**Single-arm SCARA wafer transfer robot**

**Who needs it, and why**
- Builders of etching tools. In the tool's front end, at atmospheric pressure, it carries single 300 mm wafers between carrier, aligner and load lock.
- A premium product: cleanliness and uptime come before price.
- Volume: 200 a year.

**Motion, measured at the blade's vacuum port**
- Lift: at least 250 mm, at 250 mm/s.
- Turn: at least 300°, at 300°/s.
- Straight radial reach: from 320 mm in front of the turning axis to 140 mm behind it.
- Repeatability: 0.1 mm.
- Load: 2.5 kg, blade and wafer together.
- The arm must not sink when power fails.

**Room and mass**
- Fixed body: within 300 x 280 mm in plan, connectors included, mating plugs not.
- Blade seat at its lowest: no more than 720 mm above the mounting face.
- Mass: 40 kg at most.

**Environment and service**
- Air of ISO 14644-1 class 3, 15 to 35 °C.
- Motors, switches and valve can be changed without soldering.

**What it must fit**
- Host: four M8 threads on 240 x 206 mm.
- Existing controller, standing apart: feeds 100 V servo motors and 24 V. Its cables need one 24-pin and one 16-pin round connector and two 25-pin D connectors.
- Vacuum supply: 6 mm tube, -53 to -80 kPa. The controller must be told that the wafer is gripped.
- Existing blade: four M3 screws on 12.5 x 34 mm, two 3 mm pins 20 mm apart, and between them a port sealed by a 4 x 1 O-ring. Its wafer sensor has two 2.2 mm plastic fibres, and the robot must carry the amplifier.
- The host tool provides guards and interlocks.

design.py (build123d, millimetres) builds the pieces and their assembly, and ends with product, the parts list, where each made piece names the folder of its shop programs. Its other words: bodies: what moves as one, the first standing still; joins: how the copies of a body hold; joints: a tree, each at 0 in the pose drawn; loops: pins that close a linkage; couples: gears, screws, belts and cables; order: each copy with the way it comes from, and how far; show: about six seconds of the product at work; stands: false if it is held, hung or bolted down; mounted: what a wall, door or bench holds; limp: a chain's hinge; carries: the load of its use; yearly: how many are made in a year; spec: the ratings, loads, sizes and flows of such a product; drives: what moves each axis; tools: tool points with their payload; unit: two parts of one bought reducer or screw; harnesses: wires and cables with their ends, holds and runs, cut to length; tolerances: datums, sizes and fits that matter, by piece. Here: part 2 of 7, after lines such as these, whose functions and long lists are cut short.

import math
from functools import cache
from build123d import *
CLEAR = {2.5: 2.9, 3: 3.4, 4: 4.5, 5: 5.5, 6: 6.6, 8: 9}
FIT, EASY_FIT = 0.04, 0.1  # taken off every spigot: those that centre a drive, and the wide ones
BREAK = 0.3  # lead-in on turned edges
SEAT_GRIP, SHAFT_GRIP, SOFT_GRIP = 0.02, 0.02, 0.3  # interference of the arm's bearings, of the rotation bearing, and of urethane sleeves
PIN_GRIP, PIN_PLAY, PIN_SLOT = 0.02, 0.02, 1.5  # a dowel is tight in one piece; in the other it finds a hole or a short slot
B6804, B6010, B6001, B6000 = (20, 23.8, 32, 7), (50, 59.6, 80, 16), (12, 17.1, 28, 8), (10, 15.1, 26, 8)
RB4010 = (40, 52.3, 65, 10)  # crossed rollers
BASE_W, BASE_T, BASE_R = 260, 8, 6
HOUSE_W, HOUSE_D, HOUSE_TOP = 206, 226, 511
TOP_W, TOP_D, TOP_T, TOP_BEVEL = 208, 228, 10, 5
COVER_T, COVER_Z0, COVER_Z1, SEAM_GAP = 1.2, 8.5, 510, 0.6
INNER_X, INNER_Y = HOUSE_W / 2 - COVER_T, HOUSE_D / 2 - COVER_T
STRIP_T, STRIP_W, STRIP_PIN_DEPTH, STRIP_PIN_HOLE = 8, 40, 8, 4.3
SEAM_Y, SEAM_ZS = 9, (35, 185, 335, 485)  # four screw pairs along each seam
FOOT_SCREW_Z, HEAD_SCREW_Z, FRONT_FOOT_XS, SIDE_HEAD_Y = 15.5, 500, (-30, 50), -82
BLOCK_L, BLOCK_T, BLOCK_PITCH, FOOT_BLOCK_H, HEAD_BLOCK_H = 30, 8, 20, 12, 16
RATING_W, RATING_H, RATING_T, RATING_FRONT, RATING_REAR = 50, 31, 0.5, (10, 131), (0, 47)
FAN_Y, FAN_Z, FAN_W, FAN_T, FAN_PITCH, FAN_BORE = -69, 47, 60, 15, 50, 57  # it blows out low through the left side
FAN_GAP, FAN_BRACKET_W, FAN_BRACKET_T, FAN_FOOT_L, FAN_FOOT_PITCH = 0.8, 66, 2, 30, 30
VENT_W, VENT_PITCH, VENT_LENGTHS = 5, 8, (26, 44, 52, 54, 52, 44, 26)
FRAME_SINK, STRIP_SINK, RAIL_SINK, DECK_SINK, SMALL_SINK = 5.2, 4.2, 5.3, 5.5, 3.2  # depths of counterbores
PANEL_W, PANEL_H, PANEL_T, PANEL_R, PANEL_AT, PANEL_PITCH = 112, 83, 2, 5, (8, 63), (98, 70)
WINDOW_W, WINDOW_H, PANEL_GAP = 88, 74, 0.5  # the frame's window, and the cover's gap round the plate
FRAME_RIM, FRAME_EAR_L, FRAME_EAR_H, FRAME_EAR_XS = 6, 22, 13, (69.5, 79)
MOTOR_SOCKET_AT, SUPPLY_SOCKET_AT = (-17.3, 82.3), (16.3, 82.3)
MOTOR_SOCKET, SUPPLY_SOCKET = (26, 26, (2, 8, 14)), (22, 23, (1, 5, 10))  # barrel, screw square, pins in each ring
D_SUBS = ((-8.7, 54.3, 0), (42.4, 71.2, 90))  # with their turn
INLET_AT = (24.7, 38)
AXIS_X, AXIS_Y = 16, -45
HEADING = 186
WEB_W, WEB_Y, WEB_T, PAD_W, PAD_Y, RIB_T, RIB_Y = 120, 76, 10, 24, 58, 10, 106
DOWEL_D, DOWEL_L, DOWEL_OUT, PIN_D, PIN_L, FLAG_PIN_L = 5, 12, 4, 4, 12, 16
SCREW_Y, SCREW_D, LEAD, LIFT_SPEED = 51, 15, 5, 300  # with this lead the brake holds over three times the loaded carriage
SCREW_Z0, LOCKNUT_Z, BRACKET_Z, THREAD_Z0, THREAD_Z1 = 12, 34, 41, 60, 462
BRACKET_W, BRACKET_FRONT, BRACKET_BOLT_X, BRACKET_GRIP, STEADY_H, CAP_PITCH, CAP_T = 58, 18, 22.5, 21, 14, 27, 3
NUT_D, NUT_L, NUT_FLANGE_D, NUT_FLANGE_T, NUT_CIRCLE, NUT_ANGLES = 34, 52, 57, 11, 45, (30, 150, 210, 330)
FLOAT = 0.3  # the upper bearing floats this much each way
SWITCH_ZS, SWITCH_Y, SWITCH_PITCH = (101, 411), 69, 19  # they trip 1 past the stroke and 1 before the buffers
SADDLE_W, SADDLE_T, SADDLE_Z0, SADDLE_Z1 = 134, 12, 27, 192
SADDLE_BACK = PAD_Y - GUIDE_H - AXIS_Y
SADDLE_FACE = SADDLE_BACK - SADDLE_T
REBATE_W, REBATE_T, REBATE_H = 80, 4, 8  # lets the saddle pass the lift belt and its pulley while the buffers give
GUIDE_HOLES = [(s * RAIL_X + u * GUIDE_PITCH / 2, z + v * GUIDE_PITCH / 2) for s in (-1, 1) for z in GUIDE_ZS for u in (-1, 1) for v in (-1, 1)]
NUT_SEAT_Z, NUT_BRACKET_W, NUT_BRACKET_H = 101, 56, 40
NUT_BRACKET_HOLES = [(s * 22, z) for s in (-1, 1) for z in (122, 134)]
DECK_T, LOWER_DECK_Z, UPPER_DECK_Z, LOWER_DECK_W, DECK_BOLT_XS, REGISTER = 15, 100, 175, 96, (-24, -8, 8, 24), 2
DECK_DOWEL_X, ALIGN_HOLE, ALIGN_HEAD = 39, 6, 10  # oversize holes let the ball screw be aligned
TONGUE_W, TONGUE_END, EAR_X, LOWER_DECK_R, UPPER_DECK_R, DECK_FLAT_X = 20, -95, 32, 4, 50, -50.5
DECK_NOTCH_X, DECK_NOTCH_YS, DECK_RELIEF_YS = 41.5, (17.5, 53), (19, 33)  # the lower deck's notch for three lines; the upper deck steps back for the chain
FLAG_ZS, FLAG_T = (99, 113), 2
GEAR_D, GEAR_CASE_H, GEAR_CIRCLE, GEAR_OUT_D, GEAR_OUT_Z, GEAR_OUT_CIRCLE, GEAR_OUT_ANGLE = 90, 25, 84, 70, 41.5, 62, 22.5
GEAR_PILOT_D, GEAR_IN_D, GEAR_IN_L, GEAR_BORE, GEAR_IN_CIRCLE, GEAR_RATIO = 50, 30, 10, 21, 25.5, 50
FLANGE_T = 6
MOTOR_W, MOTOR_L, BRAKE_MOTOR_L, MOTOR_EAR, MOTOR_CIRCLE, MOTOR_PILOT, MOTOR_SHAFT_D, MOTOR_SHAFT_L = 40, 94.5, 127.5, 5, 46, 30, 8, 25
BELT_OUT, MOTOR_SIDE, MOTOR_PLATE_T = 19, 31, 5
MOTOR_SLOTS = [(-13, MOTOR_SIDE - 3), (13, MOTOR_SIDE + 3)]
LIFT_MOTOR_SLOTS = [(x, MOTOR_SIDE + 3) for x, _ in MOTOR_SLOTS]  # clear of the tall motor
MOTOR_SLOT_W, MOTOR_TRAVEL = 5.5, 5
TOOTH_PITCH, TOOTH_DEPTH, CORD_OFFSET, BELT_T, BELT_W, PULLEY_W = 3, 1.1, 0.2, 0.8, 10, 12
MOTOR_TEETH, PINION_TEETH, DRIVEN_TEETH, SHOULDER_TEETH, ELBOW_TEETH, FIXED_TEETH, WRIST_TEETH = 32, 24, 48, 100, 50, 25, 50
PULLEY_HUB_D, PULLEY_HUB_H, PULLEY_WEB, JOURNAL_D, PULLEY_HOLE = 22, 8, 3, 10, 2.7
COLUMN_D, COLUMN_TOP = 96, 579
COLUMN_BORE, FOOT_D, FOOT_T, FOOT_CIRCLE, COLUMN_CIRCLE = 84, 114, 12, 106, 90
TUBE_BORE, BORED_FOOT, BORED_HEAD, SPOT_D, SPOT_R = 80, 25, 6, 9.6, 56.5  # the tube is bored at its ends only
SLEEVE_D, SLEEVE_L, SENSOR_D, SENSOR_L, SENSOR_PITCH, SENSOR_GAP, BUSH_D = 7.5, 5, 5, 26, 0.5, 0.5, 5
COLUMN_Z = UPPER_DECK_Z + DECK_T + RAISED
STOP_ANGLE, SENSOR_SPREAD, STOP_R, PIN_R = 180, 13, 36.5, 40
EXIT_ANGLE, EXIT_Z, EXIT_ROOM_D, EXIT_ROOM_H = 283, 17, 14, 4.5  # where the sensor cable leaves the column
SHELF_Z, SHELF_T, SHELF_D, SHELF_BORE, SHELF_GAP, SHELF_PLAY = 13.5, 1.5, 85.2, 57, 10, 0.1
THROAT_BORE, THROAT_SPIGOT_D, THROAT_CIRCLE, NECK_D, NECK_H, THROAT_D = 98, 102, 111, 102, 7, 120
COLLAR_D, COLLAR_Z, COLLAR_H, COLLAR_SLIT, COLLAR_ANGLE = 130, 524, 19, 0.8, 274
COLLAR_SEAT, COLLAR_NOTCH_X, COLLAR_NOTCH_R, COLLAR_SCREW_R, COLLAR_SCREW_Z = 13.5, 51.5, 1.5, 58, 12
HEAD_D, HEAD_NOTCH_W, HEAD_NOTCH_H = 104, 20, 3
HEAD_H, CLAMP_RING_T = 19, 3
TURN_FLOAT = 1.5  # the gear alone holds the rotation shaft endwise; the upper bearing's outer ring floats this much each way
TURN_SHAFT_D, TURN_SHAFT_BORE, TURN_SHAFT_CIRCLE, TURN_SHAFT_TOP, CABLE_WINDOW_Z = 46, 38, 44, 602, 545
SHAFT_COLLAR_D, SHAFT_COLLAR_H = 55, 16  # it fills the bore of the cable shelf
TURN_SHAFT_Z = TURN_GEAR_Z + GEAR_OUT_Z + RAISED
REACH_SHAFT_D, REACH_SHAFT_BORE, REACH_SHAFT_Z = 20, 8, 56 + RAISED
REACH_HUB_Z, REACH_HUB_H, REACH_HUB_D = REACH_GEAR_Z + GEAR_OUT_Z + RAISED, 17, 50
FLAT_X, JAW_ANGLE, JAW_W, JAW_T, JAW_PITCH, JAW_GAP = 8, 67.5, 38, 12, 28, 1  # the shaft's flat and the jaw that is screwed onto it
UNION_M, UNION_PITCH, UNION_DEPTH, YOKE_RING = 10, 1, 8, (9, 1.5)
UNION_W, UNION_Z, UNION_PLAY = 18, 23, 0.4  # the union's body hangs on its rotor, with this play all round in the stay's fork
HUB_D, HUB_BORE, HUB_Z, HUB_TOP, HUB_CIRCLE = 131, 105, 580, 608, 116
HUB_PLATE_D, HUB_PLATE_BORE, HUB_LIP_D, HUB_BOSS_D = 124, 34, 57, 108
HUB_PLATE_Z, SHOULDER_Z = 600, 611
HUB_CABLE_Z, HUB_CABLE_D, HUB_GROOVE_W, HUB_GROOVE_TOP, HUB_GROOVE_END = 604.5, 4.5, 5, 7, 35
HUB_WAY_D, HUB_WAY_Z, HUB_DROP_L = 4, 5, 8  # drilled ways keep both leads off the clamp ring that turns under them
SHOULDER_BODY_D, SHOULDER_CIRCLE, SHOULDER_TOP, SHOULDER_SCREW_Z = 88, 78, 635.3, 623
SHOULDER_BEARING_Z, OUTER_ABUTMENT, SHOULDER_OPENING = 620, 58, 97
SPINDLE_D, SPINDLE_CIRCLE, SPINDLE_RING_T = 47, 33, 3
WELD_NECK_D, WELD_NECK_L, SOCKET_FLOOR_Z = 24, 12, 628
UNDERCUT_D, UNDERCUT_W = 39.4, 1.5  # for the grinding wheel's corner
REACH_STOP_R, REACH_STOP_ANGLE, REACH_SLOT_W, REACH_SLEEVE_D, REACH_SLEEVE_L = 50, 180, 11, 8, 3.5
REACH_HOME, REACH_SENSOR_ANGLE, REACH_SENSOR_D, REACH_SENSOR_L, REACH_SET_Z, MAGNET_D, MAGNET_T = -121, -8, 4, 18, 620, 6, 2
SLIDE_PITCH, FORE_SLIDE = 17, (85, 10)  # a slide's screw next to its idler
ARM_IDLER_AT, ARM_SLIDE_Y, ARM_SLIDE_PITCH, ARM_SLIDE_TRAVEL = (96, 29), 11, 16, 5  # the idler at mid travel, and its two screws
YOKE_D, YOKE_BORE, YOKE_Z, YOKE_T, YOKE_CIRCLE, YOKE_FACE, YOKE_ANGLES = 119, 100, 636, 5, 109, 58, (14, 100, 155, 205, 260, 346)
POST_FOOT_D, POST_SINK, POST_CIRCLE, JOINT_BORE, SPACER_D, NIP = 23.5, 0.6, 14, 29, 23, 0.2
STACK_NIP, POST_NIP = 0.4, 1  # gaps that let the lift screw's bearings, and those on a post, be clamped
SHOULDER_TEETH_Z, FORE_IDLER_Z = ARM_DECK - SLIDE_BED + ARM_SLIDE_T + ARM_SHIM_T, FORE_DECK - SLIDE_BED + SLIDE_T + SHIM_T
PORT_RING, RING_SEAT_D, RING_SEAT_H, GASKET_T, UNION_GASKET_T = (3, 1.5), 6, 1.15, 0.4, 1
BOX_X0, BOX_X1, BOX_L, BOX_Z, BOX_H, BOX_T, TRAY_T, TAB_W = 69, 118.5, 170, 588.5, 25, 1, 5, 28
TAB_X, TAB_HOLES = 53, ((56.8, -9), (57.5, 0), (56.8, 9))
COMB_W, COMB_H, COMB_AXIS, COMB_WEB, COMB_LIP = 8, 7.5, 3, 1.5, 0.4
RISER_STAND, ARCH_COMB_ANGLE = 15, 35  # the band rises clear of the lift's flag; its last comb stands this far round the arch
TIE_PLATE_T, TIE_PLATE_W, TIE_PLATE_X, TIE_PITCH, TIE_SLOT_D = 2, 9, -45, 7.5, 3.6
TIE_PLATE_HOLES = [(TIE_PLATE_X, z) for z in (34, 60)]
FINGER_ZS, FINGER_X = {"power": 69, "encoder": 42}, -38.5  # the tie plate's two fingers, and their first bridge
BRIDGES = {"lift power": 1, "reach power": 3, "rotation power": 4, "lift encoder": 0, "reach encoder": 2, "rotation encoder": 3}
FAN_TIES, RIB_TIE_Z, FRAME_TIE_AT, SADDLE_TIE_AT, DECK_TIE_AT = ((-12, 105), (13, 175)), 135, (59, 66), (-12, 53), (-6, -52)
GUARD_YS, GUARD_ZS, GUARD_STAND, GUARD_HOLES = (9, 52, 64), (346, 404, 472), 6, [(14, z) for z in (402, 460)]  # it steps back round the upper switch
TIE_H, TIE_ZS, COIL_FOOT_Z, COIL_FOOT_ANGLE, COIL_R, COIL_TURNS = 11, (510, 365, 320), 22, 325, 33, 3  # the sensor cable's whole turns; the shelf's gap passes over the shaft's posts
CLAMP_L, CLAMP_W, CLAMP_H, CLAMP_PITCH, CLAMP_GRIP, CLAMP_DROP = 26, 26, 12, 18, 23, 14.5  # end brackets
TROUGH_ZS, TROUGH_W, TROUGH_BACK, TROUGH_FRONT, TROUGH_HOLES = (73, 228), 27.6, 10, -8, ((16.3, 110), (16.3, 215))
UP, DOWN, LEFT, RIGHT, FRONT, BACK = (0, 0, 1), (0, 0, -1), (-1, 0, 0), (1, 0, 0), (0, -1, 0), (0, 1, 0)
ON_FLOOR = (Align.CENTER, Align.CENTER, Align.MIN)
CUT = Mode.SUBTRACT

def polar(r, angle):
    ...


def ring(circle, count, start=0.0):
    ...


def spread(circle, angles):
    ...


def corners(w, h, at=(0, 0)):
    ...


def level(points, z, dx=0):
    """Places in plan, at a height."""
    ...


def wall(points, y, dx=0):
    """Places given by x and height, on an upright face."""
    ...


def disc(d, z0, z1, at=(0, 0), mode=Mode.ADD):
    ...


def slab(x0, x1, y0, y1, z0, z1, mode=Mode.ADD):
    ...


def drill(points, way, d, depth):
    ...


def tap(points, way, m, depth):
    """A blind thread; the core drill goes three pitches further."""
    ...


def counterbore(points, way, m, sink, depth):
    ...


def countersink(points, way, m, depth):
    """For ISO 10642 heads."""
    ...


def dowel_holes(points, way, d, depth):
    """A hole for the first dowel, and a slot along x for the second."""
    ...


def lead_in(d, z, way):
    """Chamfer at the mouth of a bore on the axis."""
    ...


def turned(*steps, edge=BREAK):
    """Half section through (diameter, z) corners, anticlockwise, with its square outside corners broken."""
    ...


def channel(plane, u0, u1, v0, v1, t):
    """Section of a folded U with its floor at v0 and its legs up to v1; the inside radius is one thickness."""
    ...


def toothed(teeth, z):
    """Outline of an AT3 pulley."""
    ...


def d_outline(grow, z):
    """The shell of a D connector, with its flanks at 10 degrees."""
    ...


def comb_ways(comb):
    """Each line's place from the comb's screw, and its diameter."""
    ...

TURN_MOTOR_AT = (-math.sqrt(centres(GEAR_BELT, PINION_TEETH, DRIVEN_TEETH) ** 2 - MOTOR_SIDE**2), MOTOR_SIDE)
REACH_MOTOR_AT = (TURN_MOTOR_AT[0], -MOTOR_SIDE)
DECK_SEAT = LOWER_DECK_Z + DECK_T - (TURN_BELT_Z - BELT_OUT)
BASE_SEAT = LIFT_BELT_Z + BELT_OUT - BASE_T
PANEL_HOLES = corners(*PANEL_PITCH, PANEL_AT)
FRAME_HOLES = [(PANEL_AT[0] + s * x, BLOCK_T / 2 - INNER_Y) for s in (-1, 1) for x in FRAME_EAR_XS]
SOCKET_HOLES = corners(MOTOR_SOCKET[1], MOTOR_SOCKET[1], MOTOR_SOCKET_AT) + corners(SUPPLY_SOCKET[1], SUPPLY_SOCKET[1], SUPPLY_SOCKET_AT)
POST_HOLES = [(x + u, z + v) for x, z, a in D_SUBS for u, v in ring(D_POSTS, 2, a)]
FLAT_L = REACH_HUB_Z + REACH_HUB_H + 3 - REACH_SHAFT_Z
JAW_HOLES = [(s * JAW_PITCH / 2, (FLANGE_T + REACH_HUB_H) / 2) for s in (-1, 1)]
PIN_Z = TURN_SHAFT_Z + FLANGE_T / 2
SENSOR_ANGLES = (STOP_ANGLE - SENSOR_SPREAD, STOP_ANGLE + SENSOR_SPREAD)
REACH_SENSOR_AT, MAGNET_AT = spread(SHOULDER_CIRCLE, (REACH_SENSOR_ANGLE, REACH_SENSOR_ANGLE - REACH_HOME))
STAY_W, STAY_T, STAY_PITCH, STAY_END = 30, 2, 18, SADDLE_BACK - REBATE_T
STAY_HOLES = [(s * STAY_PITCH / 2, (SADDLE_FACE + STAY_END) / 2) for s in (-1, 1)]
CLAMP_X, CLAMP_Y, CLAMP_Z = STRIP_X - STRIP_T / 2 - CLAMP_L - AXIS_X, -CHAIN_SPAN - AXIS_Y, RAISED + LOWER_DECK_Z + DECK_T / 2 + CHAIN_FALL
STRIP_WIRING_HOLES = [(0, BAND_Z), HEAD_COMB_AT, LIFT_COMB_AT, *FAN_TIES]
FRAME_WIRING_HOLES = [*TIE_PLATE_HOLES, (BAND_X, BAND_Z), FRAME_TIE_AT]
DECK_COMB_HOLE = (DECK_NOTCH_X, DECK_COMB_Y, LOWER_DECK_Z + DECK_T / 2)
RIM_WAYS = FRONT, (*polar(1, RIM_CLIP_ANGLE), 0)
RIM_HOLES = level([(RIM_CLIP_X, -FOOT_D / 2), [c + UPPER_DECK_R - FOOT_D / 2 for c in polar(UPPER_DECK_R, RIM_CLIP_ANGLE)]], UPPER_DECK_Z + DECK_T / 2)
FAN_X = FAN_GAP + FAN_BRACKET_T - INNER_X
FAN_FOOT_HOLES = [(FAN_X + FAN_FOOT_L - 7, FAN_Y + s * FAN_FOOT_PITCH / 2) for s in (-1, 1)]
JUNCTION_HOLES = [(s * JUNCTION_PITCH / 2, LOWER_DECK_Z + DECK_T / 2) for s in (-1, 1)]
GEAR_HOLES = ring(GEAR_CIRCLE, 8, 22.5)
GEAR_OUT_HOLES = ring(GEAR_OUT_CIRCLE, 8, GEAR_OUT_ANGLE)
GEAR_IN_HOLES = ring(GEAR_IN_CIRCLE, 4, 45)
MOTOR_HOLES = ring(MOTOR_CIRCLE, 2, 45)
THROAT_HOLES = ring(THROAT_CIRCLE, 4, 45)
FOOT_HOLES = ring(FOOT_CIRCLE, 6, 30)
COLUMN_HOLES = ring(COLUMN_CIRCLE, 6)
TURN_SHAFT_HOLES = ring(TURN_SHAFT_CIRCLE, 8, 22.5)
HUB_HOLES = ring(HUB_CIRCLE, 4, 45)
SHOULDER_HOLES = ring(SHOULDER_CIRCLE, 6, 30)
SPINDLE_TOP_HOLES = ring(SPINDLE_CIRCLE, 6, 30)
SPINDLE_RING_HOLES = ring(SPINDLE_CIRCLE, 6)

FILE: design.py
@cache
def make_cover_strip():
    """Carries the top plate and both covers' edges"""
    with BuildPart() as strip:
        slab(-STRIP_T / 2, STRIP_T / 2, -STRIP_W / 2, STRIP_W / 2, BASE_T, HOUSE_TOP)
        tap(level(ring(2 * SEAM_Y, 2, 90), BASE_T), UP, 4, 9.5)
        drill([(0, 0, HOUSE_TOP)], DOWN, PIN_D - PIN_GRIP, STRIP_PIN_DEPTH)
        drill([(-STRIP_T / 2, s * SEAM_Y, z) for s in (-1, 1) for z in SEAM_ZS], RIGHT, 4, STRIP_T)
        drill([(-STRIP_T / 2, s * CLAMP_PITCH / 2, CLAMP_Z) for s in (-1, 1)], RIGHT, 3, STRIP_T)
        drill([(-STRIP_T / 2, y, z) for y, z in (*TROUGH_HOLES, *GUARD_HOLES, *STRIP_WIRING_HOLES)], RIGHT, 3, STRIP_T)
    return strip.part


@cache
def make_loop_guide():
    """Folded trough on the right strip; it keeps the cable chain's fixed leg off the carriage"""
    t, back = COVER_T, TROUGH_BACK + COVER_T
    with BuildPart() as guide:
        with BuildSketch(Plane.XY.offset(TROUGH_ZS[0])) as section:
            Polygon((0, STRIP_W / 2 + 2), (-t, STRIP_W / 2 + 2), (-t, back), (-TROUGH_W, back), (-TROUGH_W, TROUGH_FRONT), (t - TROUGH_W, TROUGH_FRONT), (t - TROUGH_W, TROUGH_BACK), (0, TROUGH_BACK), align=None)
            for folds, radius in ((((-t, back), (t - TROUGH_W, TROUGH_BACK)), t), (((-TROUGH_W, back), (0, TROUGH_BACK)), 2 * t)):
                fillet([section.vertices().sort_by_distance(fold)[0] for fold in folds], radius)
        extrude(amount=TROUGH_ZS[1] - TROUGH_ZS[0])
        drill([(0, y, z) for y, z in TROUGH_HOLES], LEFT, CLEAR[3], t)
    return guide.part


@cache
def make_cable_guard():
    """Stands off the right strip, as a wall between the carriage and the lines that pass its edge"""
    (front, step, back), (low, ledge, high) = GUARD_YS, GUARD_ZS
    with BuildPart() as guard:
        with BuildSketch(Plane.YZ) as outline:
            Polygon((front, low), (back, low), (back, ledge), (step, ledge), (step, high), (front, high), align=None)
            fillet(outline.vertices(), 3)
        extrude(amount=COVER_T)
        drill([(0, y, z) for y, z in GUARD_HOLES], RIGHT, CLEAR[3], COVER_T)
    return guard.part


def comb_ends(name):
    edges = [x + s * (d / 2 + COMB_WEB) for x, d in comb_ways(name).values() for s in (-1, 1)]
    return min(edges), max(edges)


def cable_comb(name):
    """Each line snaps into a keyhole of its own size; the comb is then screwed down on that side"""
    start, end = comb_ends(name)
    with BuildPart() as comb:
        with BuildSketch(Plane.XZ):
            with Locations((start, 0)):
                Rectangle(end - start, COMB_H, align=Align.MIN)
            for x, d in (way for line, way in comb_ways(name).items() if line != "screw"):
                with Locations((x, COMB_AXIS)):
                    Circle(d / 2, mode=CUT)
                    Rectangle(d - 2 * COMB_LIP, COMB_AXIS, align=(Align.CENTER, Align.MAX), mode=CUT)
        extrude(amount=COMB_W / 2, both=True)
        countersink([(0, 0, COMB_H)], DOWN, 3, COMB_H)
    return comb.part


@cache
def make_band_comb():
    return cable_comb("Band comb")


@cache
def make_head_comb():
    return cable_comb("Head comb")


@cache
def make_deck_comb():
    return cable_comb("Deck comb")


@cache
def make_twin_comb():
    return cable_comb("Twin comb")


@cache
def make_comb_seat():
    """Stands under a band comb: on edge on the backbone, flat on the connector frame"""
    with BuildPart() as seat:
        slab(*comb_ends("Band comb"), -COMB_W / 2, COMB_W / 2, -RISER_STAND / 2, RISER_STAND / 2)
        drill([(0, 0, -RISER_STAND / 2)], UP, CLEAR[3], RISER_STAND)
        drill([(0, -COMB_W / 2, 0)], BACK, CLEAR[3], COMB_W)
    return seat.part


@cache
def make_tie_plate():
    """Stands behind the connectors. The motors' cables are tied to its bridges over their turned-back screens, so no pull reaches a solder cup"""
    low, high = TIE_PLATE_HOLES[0][1], FINGER_ZS["power"]
    with BuildPart() as plate:
        with BuildSketch():
            SlotCenterPoint((TIE_PLATE_X, (low + high) / 2), (TIE_PLATE_X, high), TIE_PLATE_W)
            for kind, z in FINGER_ZS.items():
                slots = [(FINGER_X + TIE_PITCH * (k - 0.5), z) for k in range(BRIDGES[f"rotation {kind}"] + 2)]
                SlotCenterPoint(((TIE_PLATE_X + slots[-1][0]) / 2, z), slots[-1], TIE_PLATE_W)
                with Locations(*slots):
                    Circle(TIE_SLOT_D / 2, mode=CUT)
        extrude(amount=TIE_PLATE_T)
        drill(level(TIE_PLATE_HOLES, 0), UP, CLEAR[3], TIE_PLATE_T)
    return plate.part


@cache
def make_fan_bracket():
    """Holds the fan on the base just inside the front cover, which draws off past it"""
    t, top = FAN_BRACKET_T, FAN_Z + FAN_BRACKET_W / 2
    with BuildPart() as bracket:
        with BuildSketch(Plane.XZ.offset(-FAN_Y)) as section:
            with Locations((FAN_X, BASE_T)):
                Polygon((-t, 0), (FAN_FOOT_L, 0), (FAN_FOOT_L, t), (0, t), (0, top - BASE_T), (-t, top - BASE_T), align=None)
            for fold, radius in (((FAN_X, BASE_T + t), t), ((FAN_X - t, BASE_T), 2 * t)):
                fillet(section.vertices().sort_by_distance(fold)[0], radius)
        extrude(amount=FAN_BRACKET_W / 2, both=True)
        drill([(FAN_X, FAN_Y, FAN_Z)], LEFT, FAN_BORE, t)
        drill([(FAN_X, y, z) for y, z in corners(FAN_PITCH, FAN_PITCH, (FAN_Y, FAN_Z))], LEFT, 4, t)
        drill(level(FAN_FOOT_HOLES, BASE_T), UP, CLEAR[4], t)
    return bracket.part


def cover_block(height, hole_z):
    """Tapped block behind a cover's edge"""
    with BuildPart() as block:
        Box(BLOCK_L, BLOCK_T, height, align=ON_FLOOR)
        drill(level(ring(BLOCK_PITCH, 2), 0), UP, CLEAR[3], height)
        drill([(0, -BLOCK_T / 2, hole_z)], BACK, 4, BLOCK_T)
    return block.part


@cache
def make_foot_block():
    return cover_block(FOOT_BLOCK_H, FOOT_SCREW_Z - BASE_T)


@cache
def make_head_block():
    return cover_block(HEAD_BLOCK_H, HEAD_SCREW_Z - HOUSE_TOP + HEAD_BLOCK_H)


@cache
def make_front_cover():
    """Draws off over the connector plate, which stays on the base with the harness."""
    with BuildPart() as cover:
        extrude(channel(Plane.XY.offset(COVER_Z0), -HOUSE_W / 2, HOUSE_W / 2, -HOUSE_D / 2, -SEAM_GAP / 2, COVER_T), COVER_Z1 - COVER_Z0)
        with BuildSketch(Plane.XZ.offset(INNER_Y)):
            with Locations(PANEL_AT):
                RectangleRounded(PANEL_W + 2 * PANEL_GAP, PANEL_H + 2 * PANEL_GAP, PANEL_R + PANEL_GAP)
        extrude(amount=COVER_T, mode=CUT)
        with BuildSketch(Plane.YZ.offset(-HOUSE_W / 2)):  # exhaust slots in front of the fan
            for k, length in enumerate(VENT_LENGTHS):
                with Locations((FAN_Y, FAN_Z + VENT_PITCH * (k - (len(VENT_LENGTHS) - 1) / 2))):
                    SlotOverall(length, VENT_W)
        extrude(amount=COVER_T, mode=CUT)
        drill(wall([(0, HEAD_SCREW_Z)] + [(x, FOOT_SCREW_Z) for x in FRONT_FOOT_XS], -INNER_Y), FRONT, CLEAR[4], COVER_T)
        drill([(-HOUSE_W / 2, -SEAM_Y, z) for z in SEAM_ZS] + [(-HOUSE_W / 2, SIDE_HEAD_Y, HEAD_SCREW_Z)], RIGHT, 5, HOUSE_W)
    return cover.part


@cache
def make_rear_cover():
    with BuildPart() as cover:
        extrude(channel(Plane.XY.offset(COVER_Z0), -HOUSE_W / 2, HOUSE_W / 2, HOUSE_D / 2, SEAM_GAP / 2, COVER_T), COVER_Z1 - COVER_Z0)
        drill(wall([(0, HEAD_SCREW_Z)], INNER_Y), BACK, CLEAR[4], COVER_T)
        drill([(-HOUSE_W / 2, SEAM_Y, z) for z in SEAM_ZS], RIGHT, 5, HOUSE_W)
    return cover.part


@cache
def make_rating_plate():
    with BuildPart() as plate:
        with BuildSketch():
            RectangleRounded(RATING_W, RATING_H, 1)
        extrude(amount=RATING_T)
    return plate.part


@cache
def make_connector_frame():
    """Stands on the base behind the front cover; its land carries the connector plate through the cover's window"""
    half, ear, top = PANEL_W / 2 + FRAME_RIM, BASE_T + FRAME_EAR_H, PANEL_AT[1] + PANEL_H / 2 + FRAME_RIM
    side = [(half + FRAME_EAR_L, BASE_T), (half + FRAME_EAR_L, ear), (half, ear), (half, top)]
    face = Plane((PANEL_AT[0], -INNER_Y, 0), RIGHT, FRONT)
    with BuildPart() as frame:
        with BuildSketch(face) as outline:
            Polygon(*side, *[(-x, z) for x, z in reversed(side)], align=None)
            fillet([v for v in outline.vertices() if abs(v.X) < half + 1], 3.2)
        extrude(amount=-BLOCK_T)
        with BuildSketch(face):
            with Locations((0, PANEL_AT[1])):
                RectangleRounded(PANEL_W, PANEL_H, PANEL_R)
        extrude(amount=COVER_T)
        with BuildSketch(face):
            with Locations((0, PANEL_AT[1])):
                RectangleRounded(WINDOW_W, WINDOW_H, PANEL_R)
        extrude(amount=BLOCK_T, both=True, mode=CUT)
        drill(wall(PANEL_HOLES + FRAME_WIRING_HOLES, -HOUSE_D / 2), BACK, 3, COVER_T + BLOCK_T)
        drill([(x, -INNER_Y, FOOT_SCREW_Z) for x in FRONT_FOOT_XS], BACK, 4, BLOCK_T)
        drill(level(FRAME_HOLES, BASE_T), UP, CLEAR[4], FRAME_EAR_H)
    return frame.part

@cache
def make_connector_plate():
    """Lies face up, with its middle at the origin."""
    with BuildPart() as plate:
        with BuildSketch():
            RectangleRounded(PANEL_W, PANEL_H, PANEL_R)
        extrude(amount=PANEL_T)
        with Locations((-PANEL_AT[0], -PANEL_AT[1])):
            drill(level(PANEL_HOLES, 0), UP, CLEAR[3], PANEL_T)
            countersink(level(SOCKET_HOLES, PANEL_T), DOWN, 2.5, PANEL_T)
            drill(level(POST_HOLES, 0), UP, 3.2, PANEL_T)
            for at, d in ((MOTOR_SOCKET_AT, MOTOR_SOCKET[0] + 2), (SUPPLY_SOCKET_AT, SUPPLY_SOCKET[0] + 2), (INLET_AT, 14.5)):
                disc(d, 0, PANEL_T, at, CUT)
        for x, y, turn in D_SUBS:
            extrude(Pos(x - PANEL_AT[0], y - PANEL_AT[1]) * Rot(0, 0, turn) * d_outline(0.6, 0), PANEL_T, mode=CUT)
    return plate.part


@cache
def make_throat_ring():
    """Stands round the column with a narrow gap, and gives the collar its neck"""
    step, spigot = COLLAR_Z - HOUSE_TOP - TOP_T, THROAT_SPIGOT_D - EASY_FIT
    with BuildPart() as throat:
        revolve(turned((THROAT_BORE, -3), (spigot, -3), (spigot, 0), (THROAT_D, 0), (THROAT_D, step), (NECK_D, step), (NECK_D, step + NECK_H - 0.3), (THROAT_BORE, step + NECK_H - 0.3)))
        countersink(level(THROAT_HOLES, step), DOWN, 3, step)
    return throat.part


@cache
def make_collar():
    """Slit ring on the throat's neck: a labyrinth round the column."""
    with BuildPart() as collar:
        revolve(turned((NECK_D, 0), (COLLAR_D, 0), (COLLAR_D, COLLAR_H), (THROAT_BORE, COLLAR_H), (THROAT_BORE, NECK_H), (NECK_D, NECK_H), edge=0.5))
        slab(0, COLLAR_D, -COLLAR_SLIT / 2, COLLAR_SLIT / 2, 0, COLLAR_H, CUT)
        with BuildSketch():
            with Locations((COLLAR_NOTCH_X, COLLAR_SEAT)):
                RectangleRounded(30, 40, COLLAR_NOTCH_R, align=(Align.MIN, Align.MIN))
        extrude(amount=COLLAR_H, mode=CUT)
        drill([(COLLAR_SCREW_R, 0, COLLAR_SCREW_Z)], BACK, CLEAR[5], COLLAR_SEAT)
        tap([(COLLAR_SCREW_R, 0, COLLAR_SCREW_Z)], FRONT, 5, 12)
    return collar.part


# ---------------------------------------------------------------- lift

def screw_bracket(height):
    """Block that stands out from the backbone's web round the ball screw."""
    back = WEB_Y - SCREW_Y
    with BuildPart() as bracket:
        slab(-BRACKET_W / 2, BRACKET_W / 2, -BRACKET_FRONT, back, 0, height)
        bolts = [(s * BRACKET_BOLT_X, -BRACKET_FRONT, height / 2) for s in (-1, 1)]
        drill(bolts, BACK, ALIGN_HOLE, BRACKET_FRONT + back)
        drill(bolts, BACK, ALIGN_HEAD, BRACKET_FRONT + back - BRACKET_GRIP)
    return bracket.part


@cache
def make_screw_bracket():
    height = THREAD_Z0 - BRACKET_Z
    with BuildPart() as bracket:
        add(screw_bracket(height))
        disc(B6001[2] - 4, 0, height, mode=CUT)
        disc(B6001[2], height - 2 * B6001[3], height, mode=CUT)
        slab(-BRACKET_W, BRACKET_W, -BRACKET_W, BRACKET_W, height - STACK_NIP, height, CUT)
        lead_in(B6001[2], height - STACK_NIP, DOWN)
        tap(level(corners(CAP_PITCH, CAP_PITCH), height), DOWN, 3, 8)
    return bracket.part


@cache
def make_bearing_cap():
    with BuildPart() as cap:
        with BuildSketch():
            RectangleRounded(CAP_PITCH + 9, CAP_PITCH + 9, 3)
            Circle(B6001[2] / 2 - 2, mode=CUT)
        extrude(amount=CAP_T)
        drill(level(corners(CAP_PITCH, CAP_PITCH), 0), UP, CLEAR[3], CAP_T)
    return cap.part


@cache
def make_screw_steady():
    with BuildPart() as steady:
        add(screw_bracket(STEADY_H))
        disc(B6000[2] - 4, 0, STEADY_H, mode=CUT)
        disc(B6000[2], 0, B6000[3] + 2 * FLOAT, mode=CUT)
        lead_in(B6000[2], 0, UP)
        tap(level(corners(CAP_PITCH, CAP_PITCH), 0), UP, 3, 8)
    return steady.part


def spacer_ring(bore, d, length):
    with BuildPart() as spacer:
        revolve(turned((bore, 0), (d, 0), (d, length), (bore, length), edge=0.2))
    return spacer.part


@cache
def make_screw_spacer():
    return spacer_ring(B6001[0] + 0.1, 16, THREAD_Z0 - 2 * B6001[3] - LOCKNUT_Z - 6)


@cache
def make_screw_pulley():
    with BuildPart() as pulley:
        extrude(toothed(DRIVEN_TEETH, 0), PULLEY_W)
        disc(PULLEY_HUB_D, PULLEY_W, PULLEY_W + PULLEY_HUB_H)
        disc(JOURNAL_D, 0, PULLEY_W + PULLEY_HUB_H, mode=CUT)
        lead_in(JOURNAL_D, PULLEY_W + PULLEY_HUB_H, DOWN)
        drill([(0, 0, PULLEY_W + PULLEY_HUB_H / 2)], FRONT, 4, PULLEY_HUB_D)
    return pulley.part


def motor_bracket(seat, slots):
    """The motor's face lies on z = 0 with its shaft up; the slotted foot bears at z = seat."""
    z0, z1 = min(seat, 0), max(seat, MOTOR_PLATE_T)
    with BuildPart() as bracket:
        slab(-21, 21, -21, MOTOR_SIDE + 9, 0, MOTOR_PLATE_T)
        slab(-21, 21, MOTOR_SIDE - 9, MOTOR_SIDE + 9, z0, z1)
        disc(MOTOR_PILOT + FIT, 0, MOTOR_PLATE_T, mode=CUT)
        drill(level(MOTOR_HOLES, 0), UP, 4, MOTOR_PLATE_T)
        with BuildSketch(Plane.XY.offset(z0)):
            with Locations(*slots):
                SlotCenterToCenter(MOTOR_TRAVEL, MOTOR_SLOT_W)
        extrude(amount=z1 - z0, mode=CUT)
    return bracket.part


@cache
def make_lift_motor_bracket():
    return motor_bracket(BASE_SEAT, LIFT_MOTOR_SLOTS)


@cache
def make_motor_bracket():
    return motor_bracket(DECK_SEAT, MOTOR_SLOTS)


# ---------------------------------------------------------------- carriage

DECK_BOLTS = {z: [(x, z + DECK_T / 2) for x in DECK_BOLT_XS] for z in (LOWER_DECK_Z, UPPER_DECK_Z)}
DECK_DOWELS = {z: [(s * DECK_DOWEL_X, z + DECK_T / 2) for s in (-1, 1)] for z in DECK_BOLTS}
SADDLE_MID = SADDLE_FACE + SADDLE_T / 2


@cache
def make_saddle():
    with BuildPart() as saddle:
        slab(-SADDLE_W / 2, SADDLE_W / 2, SADDLE_FACE, SADDLE_BACK, SADDLE_Z0, SADDLE_Z1)
        with BuildSketch(Plane.XZ.offset(-SADDLE_BACK)):
            with Locations((0, SADDLE_Z0)):
                SlotOverall(REBATE_W, 2 * REBATE_H)
        extrude(amount=REBATE_T, mode=CUT)
        drill(wall(GUIDE_HOLES, SADDLE_FACE), BACK, CLEAR[4], SADDLE_T)
        drill(wall(NUT_BRACKET_HOLES, SADDLE_FACE), BACK, ALIGN_HOLE, SADDLE_T)
        for z, bolts in DECK_BOLTS.items():
            counterbore(wall(bolts, SADDLE_BACK), FRONT, 5, DECK_SINK, SADDLE_T)
            dowel_holes(wall(DECK_DOWELS[z], SADDLE_FACE), BACK, PIN_D, DOWEL_OUT + 0.5)
        tap([(SADDLE_W / 2, SADDLE_MID, z) for z in FLAG_ZS], LEFT, 2.5, 7)
        tap(level(STAY_HOLES, SADDLE_Z0), UP, 3, 7)
        drill(wall([SADDLE_TIE_AT], SADDLE_FACE), BACK, 3, SADDLE_T)
    return saddle.part


@cache
def make_nut_bracket():
    front = AXIS_Y + SADDLE_BACK - SCREW_Y
    with BuildPart() as bracket:
        slab(-NUT_BRACKET_W / 2, NUT_BRACKET_W / 2, front, -front + 1, 0, NUT_BRACKET_H)
        disc(NUT_D + 0.4, 0, NUT_BRACKET_H, mode=CUT)
        tap(level(spread(NUT_CIRCLE, NUT_ANGLES), 0), UP, 5, 10)
        tap([(x, front, z - NUT_SEAT_Z) for x, z in NUT_BRACKET_HOLES], BACK, 5, 9.5)
    return bracket.part


def deck(plan, z):
    """Plate that stands out from the saddle, with the seat of a strain wave gear underneath."""
    with BuildPart() as plate:
        extrude(plan, DECK_T, UP)
        disc(GEAR_OUT_D + 2, z, z + DECK_T, mode=CUT)
        disc(GEAR_D + FIT, z, z + REGISTER, mode=CUT)
        lead_in(GEAR_D + FIT, z, UP)
        drill(level(GEAR_HOLES, z), UP, 3, DECK_T)
        tap(wall(DECK_BOLTS[z], SADDLE_FACE), FRONT, 5, 14.5)
        drill(wall(DECK_DOWELS[z], SADDLE_FACE), FRONT, PIN_D - PIN_GRIP, PIN_L - DOWEL_OUT)
    return plate.part


@cache
def make_upper_deck():
    """Carries the rotation gear below and the column above."""
    top = UPPER_DECK_Z + DECK_T
    with BuildSketch(Plane.XY.offset(UPPER_DECK_Z)) as plan:
        with Locations((0, SADDLE_FACE)):
            Rectangle(FOOT_D, SADDLE_FACE + FOOT_D / 2, align=(Align.CENTER, Align.MAX))
        fillet(plan.vertices().group_by(Axis.Y)[0], UPPER_DECK_R)
        with Locations((DECK_FLAT_X, 0)):  # the reach motor stands beside this flat
            Rectangle(FOOT_D, 2 * FOOT_D, align=(Align.MAX, Align.CENTER), mode=CUT)
        step = (LOWER_DECK_W / 2, DECK_RELIEF_YS[1])
        Polygon((FOOT_D / 2, DECK_RELIEF_YS[0]), (FOOT_D / 2, SADDLE_FACE), (step[0], SADDLE_FACE), step, align=None, mode=CUT)
        fillet(plan.vertices().sort_by_distance(step)[0], 2 * LOWER_DECK_R + 2)
    with BuildPart() as plate:
        add(deck(plan.sketch, UPPER_DECK_Z))
        disc(GEAR_D, top - REGISTER, top, mode=CUT)
        drill(level(FOOT_HOLES, top), DOWN, 4, DECK_T)
        tap(level([DECK_TIE_AT], UPPER_DECK_Z), UP, 3, 7)
        for hole, way in zip(RIM_HOLES, RIM_WAYS):
            tap([hole], -Vector(way), 3, 7)
    return plate.part


@cache
def make_lower_deck():
    """Its tongue carries one motor bracket above and one below; its ear carries the cable chain's end, and three lines go down through its notch."""
    top, half, tongue = LOWER_DECK_Z + DECK_T, LOWER_DECK_W / 2, TONGUE_W / 2
    ear_front, (ear_back, notch_back) = CLAMP_Y - CLAMP_W / 2, DECK_NOTCH_YS
    with BuildSketch(Plane.XY.offset(LOWER_DECK_Z)) as plan:
        Polygon((half, SADDLE_FACE), (-half, SADDLE_FACE), (-half, tongue), (TONGUE_END, tongue), (TONGUE_END, -tongue), (-half, -tongue), (-half, -half),
                (EAR_X, -half), (EAR_X - half - ear_front, ear_front), (CLAMP_X, ear_front), (CLAMP_X, ear_back),
                (DECK_NOTCH_X, ear_back), (DECK_NOTCH_X, notch_back), (half, notch_back), align=None)
        fillet([v for v in plan.vertices() if -half - 1 < v.X < half - 1 and v.Y < SADDLE_FACE - 1], LOWER_DECK_R)
    with BuildPart() as plate:
        add(deck(plan.sketch, LOWER_DECK_Z))
        drill([(TURN_MOTOR_AT[0] - x, MOTOR_SIDE - y, top) for x, y in MOTOR_SLOTS], DOWN, 4, DECK_T)
        drill([(REACH_MOTOR_AT[0] - x, y - MOTOR_SIDE, top) for x, y in MOTOR_SLOTS], DOWN, 4, DECK_T)
        tap(wall(JUNCTION_HOLES, -half), BACK, 3, 7)
        tap([(CLAMP_X, CLAMP_Y + s * CLAMP_PITCH / 2, top - DECK_T / 2) for s in (-1, 1)] + [DECK_COMB_HOLE], LEFT, 3, 8)
    return plate.part


@cache
def make_lift_flag():
    y0, y1, mid = SADDLE_FACE + 1, SWITCH_Y - AXIS_Y - 6, sum(FLAG_ZS) / 2
    with BuildPart() as flag:
        with BuildSketch(Plane.YZ) as outline:
            Polygon((y0, mid - 12), (SADDLE_BACK, mid - 12), (SADDLE_BACK + 8, mid - 4), (y1, mid - 4), (y1, mid + 4), (SADDLE_BACK + 8, mid + 4), (SADDLE_BACK, mid + 12), (y0, mid + 12), align=None)
            fillet(outline.vertices(), 1)
        extrude(amount=FLAG_T)
        countersink([(FLAG_T, SADDLE_MID, z) for z in FLAG_ZS], LEFT, 2.5, FLAG_T)
    return flag.part


@cache
def make_union_stay():
    """A loose fork: it keeps the rotary union's body from turning, and lets it follow the shaft's run-out."""
    with BuildPart() as stay:
        with BuildSketch() as outline:
            with Locations((0, STAY_END)):
                Rectangle(STAY_W, STAY_END + UNION_W / 2, align=(Align.CENTER, Align.MAX))
            Rectangle(UNION_W + 2 * UNION_PLAY, UNION_W + 2 * UNION_PLAY, mode=CUT)
            fillet(outline.vertices(), 2)
        extrude(amount=STAY_T)
        drill(level(STAY_HOLES, 0), UP, 3.6, STAY_T)
    return stay.part


# ---------------------------------------------------------------- column, shafts and hub

@cache
def make_column():
    length, spigot, pin = COLUMN_TOP - COLUMN_Z, GEAR_D - EASY_FIT, PIN_Z - COLUMN_Z
    with BuildPart() as column:
        revolve(turned((COLUMN_BORE, NIP - REGISTER), (spigot, NIP - REGISTER), (spigot, 0), (FOOT_D, 0), (FOOT_D, FOOT_T), (COLUMN_D, FOOT_T), (COLUMN_D, length), (COLUMN_BORE, length),
                       (COLUMN_BORE, length - BORED_HEAD), (TUBE_BORE, length - BORED_HEAD - 2), (TUBE_BORE, BORED_FOOT + 2), (COLUMN_BORE, BORED_FOOT)))
        # Foot with the rotation stop, two switches and the cable's way out
        drill(level(FOOT_HOLES, 0), UP, CLEAR[4], FOOT_T)
        tap(level(COLUMN_HOLES, length), DOWN, 3, 9)
        for angle in (STOP_ANGLE, *SENSOR_ANGLES):
            drill([(0, 0, pin)], (*polar(1, angle), 0), SENSOR_D, FOOT_D)
            drill([(*polar(SPOT_R, angle), pin)], (*polar(1, angle), 0), SPOT_D, FOOT_T)
        drill([(0, 0, EXIT_Z)], (*polar(1, EXIT_ANGLE), 0), BUSH_D, FOOT_D)
        drill([(0, 0, COIL_FOOT_Z)], (*polar(1, COIL_FOOT_ANGLE), 0), 3, FOOT_D)
        disc(SHELF_D + 2 * SHELF_PLAY, SHELF_Z, SHELF_Z + SHELF_T + SHELF_PLAY, mode=CUT)
    return column.part


@cache
def make_cable_shelf():
    """Springs into the column's groove; it keeps the sensor cable's turns off the turning flange, its screws and the flag pin"""
    with BuildPart() as shelf:
        with BuildSketch() as outline:
            Circle(SHELF_D / 2)
            Circle(SHELF_BORE / 2, mode=CUT)
            Rectangle(SHELF_D, SHELF_GAP, align=(Align.MIN, Align.CENTER), mode=CUT)
            fillet([v for v in outline.vertices() if v.X > 0], 1)
            with Locations(polar(SHELF_D / 2, EXIT_ANGLE - HEADING)):  # the bush's lip stands in this notch
                Circle(BUSH_D / 2 + 1, mode=CUT)
        extrude(amount=SHELF_T)
    return shelf.part


@cache
def make_column_head():
    """Guides the rotation bearing; its rim runs inside the hub as a labyrinth."""
    seat, spigot, bore = HEAD_H - B6010[3] - TURN_FLOAT, COLUMN_BORE - FIT, B6010[2] - 6
    with BuildPart() as head:
        revolve(turned((bore, -3), (spigot, -3), (spigot, 0), (HEAD_D, 0), (HEAD_D, HEAD_H), (B6010[2], HEAD_H), (B6010[2], seat), (bore, seat)))
        drill(level(COLUMN_HOLES, 0), UP, CLEAR[3], HEAD_H)
        with BuildSketch():  # notch under the rim, by which the head is prised off
            with Locations((-COLUMN_D / 2, 0)):
                RectangleRounded(HEAD_NOTCH_W, HEAD_NOTCH_W, 2.2, align=(Align.MAX, Align.CENTER))
        extrude(amount=HEAD_NOTCH_H, mode=CUT)
    return head.part


@cache
def make_clamp_ring():
    """Clamps the head on the column, and closes the bearing's seat clear of its outer ring"""
    seat, bore = B6010[2] + 1, B6010[2] - 6
    with BuildPart() as clamp:
        revolve(turned((seat, 0), (HEAD_D - 2, 0), (HEAD_D - 2, CLAMP_RING_T), (bore, CLAMP_RING_T), (bore, TURN_FLOAT), (seat, TURN_FLOAT)))
        countersink(level(COLUMN_HOLES, CLAMP_RING_T), DOWN, 3, CLAMP_RING_T)
    return clamp.part


@cache
def make_rotation_shaft():
    """The outer hollow shaft, from the upper gear to the hub"""
    length, seat, spigot = TURN_SHAFT_TOP - TURN_SHAFT_Z, COLUMN_TOP + HEAD_H - B6010[3] - TURN_SHAFT_Z, GEAR_PILOT_D - FIT
    with BuildPart() as shaft:
        revolve(turned((TURN_SHAFT_BORE, -2.5), (spigot, -2.5), (spigot, 0), (GEAR_OUT_D, 0), (GEAR_OUT_D, FLANGE_T), (SHAFT_COLLAR_D, FLANGE_T), (SHAFT_COLLAR_D, SHAFT_COLLAR_H),
                       (TURN_SHAFT_D, SHAFT_COLLAR_H), (TURN_SHAFT_D, seat - 14), (SHAFT_COLLAR_D, seat - 4), (SHAFT_COLLAR_D, seat),
                       (B6010[0] + SHAFT_GRIP, seat), (B6010[0] + SHAFT_GRIP, length), (TURN_SHAFT_BORE, length)))
        drill(level(GEAR_OUT_HOLES, 0), UP, CLEAR[3], FLANGE_T)
        tap(level(TURN_SHAFT_HOLES, length), DOWN, 3, 7)
        drill([(0, PIN_R, FLANGE_T / 2)], FRONT, PIN_D - PIN_GRIP, FLAG_PIN_L)
        drill([(0, 0, z - TURN_SHAFT_Z) for z in TIE_ZS], RIGHT, 3, TURN_SHAFT_D)
        with BuildSketch(Plane.YZ):  # the sensor cable goes in at the window and out at the notch
            with Locations((0, length + 7), (0, CABLE_WINDOW_Z - TURN_SHAFT_Z)):
                SlotOverall(26, 6, rotation=90)
        extrude(amount=GEAR_OUT_D, mode=CUT)
    return shaft.part


@cache
def make_reach_shaft():
    """The inner hollow shaft; its bore carries the vacuum from the union's thread"""
    length, core = SOCKET_FLOOR_Z - REACH_SHAFT_Z, UNION_M - UNION_PITCH
    with BuildPart() as shaft:
        revolve(turned((UNION_M, 0), (REACH_SHAFT_D, 0), (REACH_SHAFT_D, length), (REACH_SHAFT_BORE, length),
                       (REACH_SHAFT_BORE, UNION_DEPTH + 3.2), (core, UNION_DEPTH + 3), (core, UNION_DEPTH), (UNION_M, UNION_DEPTH), edge=0))
        chamfer([e for e in shaft.edges().filter_by(GeomType.CIRCLE) if e.radius > REACH_SHAFT_D / 2 - 0.1], BREAK)
        slab(FLAT_X, REACH_SHAFT_D, -REACH_SHAFT_D, REACH_SHAFT_D, 0, FLAT_L, CUT)
    return shaft.part


@cache
def make_shoulder_spindle():
    """Runs in the shoulder bearing and carries the yoke.

    Its thin neck is TIG-welded vacuum-tight round the reach shaft; seat, shoulder, flange and face are then ground true to that shaft"""
    bore, height, floor, seat = REACH_SHAFT_D + FIT, YOKE_Z - SHOULDER_BEARING_Z, SOCKET_FLOOR_Z - SHOULDER_BEARING_Z, YOKE_RING[0] + 2 * YOKE_RING[1]
    with BuildPart() as spindle:
        revolve(turned((0, -WELD_NECK_L), (WELD_NECK_D, -WELD_NECK_L), (WELD_NECK_D, NIP), (RB4010[0], NIP), (RB4010[0], RB4010[3] - UNDERCUT_W),
                       (UNDERCUT_D, RB4010[3] - UNDERCUT_W), (UNDERCUT_D, RB4010[3]), (SPINDLE_D - FIT, RB4010[3]), (SPINDLE_D - FIT, height), (0, height)))
        disc(bore, -WELD_NECK_L, floor, mode=CUT)
        lead_in(bore, -WELD_NECK_L, UP)
        disc(REACH_SHAFT_BORE, floor, height, mode=CUT)
        disc(seat, height - RING_SEAT_H, height, mode=CUT)
        tap(level(SPINDLE_TOP_HOLES, height), DOWN, 4, 8.2)
        tap(level(SPINDLE_RING_HOLES, 0), UP, 3, 8)
    return spindle.part


@cache
def make_spindle_ring():
    """Clamps the shoulder bearing's inner ring on the spindle"""
    with BuildPart() as clamp:
        add(spacer_ring(WELD_NECK_D + 2, SPINDLE_D, SPINDLE_RING_T))
        drill(level(SPINDLE_RING_HOLES, 0), UP, CLEAR[3], SPINDLE_RING_T)
    return clamp.part


@cache
def make_reach_hub():
    """Joins the lower gear's output to the reach shaft.

    It passes the lower deck's opening: with the carriage raised, the union off and the jaw slack, gear and hub come down off the shaft,
    and the rotation belt is changed over the shaft's end while the arm stays on"""
    bore, spigot = REACH_SHAFT_D + FIT, GEAR_PILOT_D - FIT
    with BuildPart() as hub:
        revolve(turned((bore, -2.5), (spigot, -2.5), (spigot, 0), (GEAR_OUT_D, 0), (GEAR_OUT_D, FLANGE_T), (REACH_HUB_D, FLANGE_T), (REACH_HUB_D, REACH_HUB_H), (bore, REACH_HUB_H)))
        drill(level(ring(GEAR_OUT_CIRCLE, 8, GEAR_OUT_ANGLE - JAW_ANGLE), 0), UP, CLEAR[3], FLANGE_T)  # the jaw's screws pass between these heads
        slab(FLAT_X - JAW_GAP, REACH_HUB_D, -REACH_HUB_D, REACH_HUB_D, FLANGE_T, REACH_HUB_H, CUT)
        tap([(FLAT_X - JAW_GAP, y, z) for y, z in JAW_HOLES], LEFT, 5, 13.5)
    return hub.part


@cache
def make_hub_jaw():
    """Bears on the reach shaft's flat and squeezes the shaft into its hub, without play"""
    with BuildPart() as jaw:
        slab(FLAT_X, FLAT_X + JAW_T, -JAW_W / 2, JAW_W / 2, FLANGE_T, REACH_HUB_H)
        drill([(FLAT_X, y, z) for y, z in JAW_HOLES], RIGHT, CLEAR[5], JAW_T)
    return jaw.part


@cache
def make_gear_pulley():
    """Cup that is screwed to the end of a gear's input shaft"""
    with BuildPart() as pulley:
        extrude(toothed(DRIVEN_TEETH, 0), PULLEY_W)
        disc(GEAR_BORE, 0, PULLEY_W, mode=CUT)
        disc(GEAR_IN_D + FIT, PULLEY_WEB, PULLEY_W, mode=CUT)
        lead_in(GEAR_IN_D + FIT, PULLEY_W, DOWN)
        drill(level(GEAR_IN_HOLES, 0), UP, PULLEY_HOLE, PULLEY_WEB)
    return pulley.part


@cache
def make_hub_drum():
    height, seat = HUB_TOP - HUB_Z, HUB_PLATE_Z - HUB_Z
    with BuildPart() as drum:
        revolve(turned((HUB_BORE, 0), (HUB_D, 0), (HUB_D, height), (HUB_PLATE_D, height), (HUB_PLATE_D, seat), (HUB_BORE, seat), edge=0.5))
        countersink(level(HUB_HOLES, 0), UP, 3, seat)
        with BuildSketch(Plane.YZ):  # takes the sensor tray's tab
            with Locations((0, BOX_Z - HUB_Z + TRAY_T / 2 - 0.1)):
                SlotCenterToCenter(TAB_W, TRAY_T + 0.2)
        extrude(amount=HUB_D, mode=CUT)
        countersink(level(TAB_HOLES, seat), DOWN, 3, HUB_PLATE_Z - BOX_Z - TRAY_T / 2)
        with BuildSketch(Plane.YZ):  # sensor cable and the reach switch's lead
            with Locations((REACH_SENSOR_AT[1] / 2, HUB_CABLE_Z - HUB_Z)):
                SlotCenterToCenter(-REACH_SENSOR_AT[1], HUB_CABLE_D)
        extrude(amount=HUB_D, mode=CUT)
    return drum.part

@cache
def make_hub_plate():
    """Joins rotation shaft and drum; its spigot centres the shoulder pulley and carries the shoulder bearing"""
    under, rim, deck_z, top = (z - HUB_PLATE_Z for z in (TURN_SHAFT_TOP, HUB_TOP, SHOULDER_Z, SHOULDER_BEARING_Z))
    lip, pilot, spigot = COLUMN_TOP + HEAD_H + NIP - HUB_PLATE_Z, B6010[0] + 2 * FIT, RB4010[2] - EASY_FIT
    with BuildPart() as plate:
        revolve(turned((HUB_PLATE_BORE, under), (pilot, under), (pilot, lip), (HUB_LIP_D, lip), (HUB_LIP_D, under), (HUB_BORE, under), (HUB_BORE, 0),
                       (HUB_PLATE_D - EASY_FIT, 0), (HUB_PLATE_D - EASY_FIT, rim), (HUB_BOSS_D, rim), (HUB_BOSS_D, deck_z),
                       (spigot, deck_z), (spigot, top), (OUTER_ABUTMENT, top), (OUTER_ABUTMENT, deck_z), (HUB_PLATE_BORE, deck_z)))
        counterbore(level(TURN_SHAFT_HOLES, deck_z), DOWN, 3, SMALL_SINK, deck_z - under)
        drill(level(HUB_HOLES, 0), UP, 3, rim)
        drill(level(SHOULDER_HOLES, 0), UP, 4, deck_z)
        drill([(*polar(REACH_STOP_R, REACH_STOP_ANGLE), under)], UP, PIN_D - PIN_GRIP, deck_z)
        with BuildSketch(Plane.XY.offset(lip)):  # groove for the sensor cable
            SlotCenterPoint((HUB_GROOVE_END / 2, 0), (HUB_GROOVE_END - HUB_GROOVE_W / 2, 0), HUB_GROOVE_W)
        extrude(amount=HUB_GROOVE_TOP - lip, mode=CUT)
        with BuildSketch():  # the reach switch's lead comes down beside it
            SlotCenterPoint(Vector(REACH_SENSOR_AT) + (HUB_DROP_L / 2, 0), REACH_SENSOR_AT, HUB_GROOVE_W)
        extrude(amount=deck_z, mode=CUT)
        drill(level([(HUB_GROOVE_END - HUB_GROOVE_W / 2, 0), REACH_SENSOR_AT], HUB_WAY_Z), RIGHT, HUB_WAY_D, HUB_PLATE_D / 2)
    return plate.part


@cache
def make_shoulder_pulley():
    """Fixed to the hub; its screws clamp the shoulder bearing's outer ring on the hub plate's spigot"""
    height, teeth_z, seat = (z - SHOULDER_Z for z in (SHOULDER_TOP, SHOULDER_TEETH_Z, SHOULDER_BEARING_Z + RB4010[3]))
    with BuildPart() as pulley:
        extrude(toothed(SHOULDER_TEETH, teeth_z), height - teeth_z)
        revolve(turned((0, NIP), (SHOULDER_BODY_D, NIP), (SHOULDER_BODY_D, teeth_z + 1), (0, teeth_z + 1)))
        disc(OUTER_ABUTMENT, 0, height, mode=CUT)
        disc(RB4010[2], 0, seat, mode=CUT)
        lead_in(RB4010[2], NIP, UP)
        counterbore(level(SHOULDER_HOLES, height), DOWN, 4, SHOULDER_TOP - SHOULDER_SCREW_Z, height)
        disc(REACH_SENSOR_D + EASY_FIT, 0, height, REACH_SENSOR_AT, CUT)
        drill([(*REACH_SENSOR_AT, REACH_SET_Z - SHOULDER_Z)], (*polar(1, REACH_SENSOR_ANGLE), 0), 3, SHOULDER_BODY_D - SHOULDER_CIRCLE)
    return pulley.part


# ---------------------------------------------------------------- arm

ARM_SLIDE_HOLES = corners(ARM_SLIDE_PITCH, 2 * ARM_SLIDE_Y, (ARM_IDLER_AT[0], 0))
FORE_SLIDE_HOLES = corners(SLIDE_PITCH, 2 * FORE_SLIDE[1], (FORE_SLIDE[0] - SLIDE_PITCH / 2, 0))
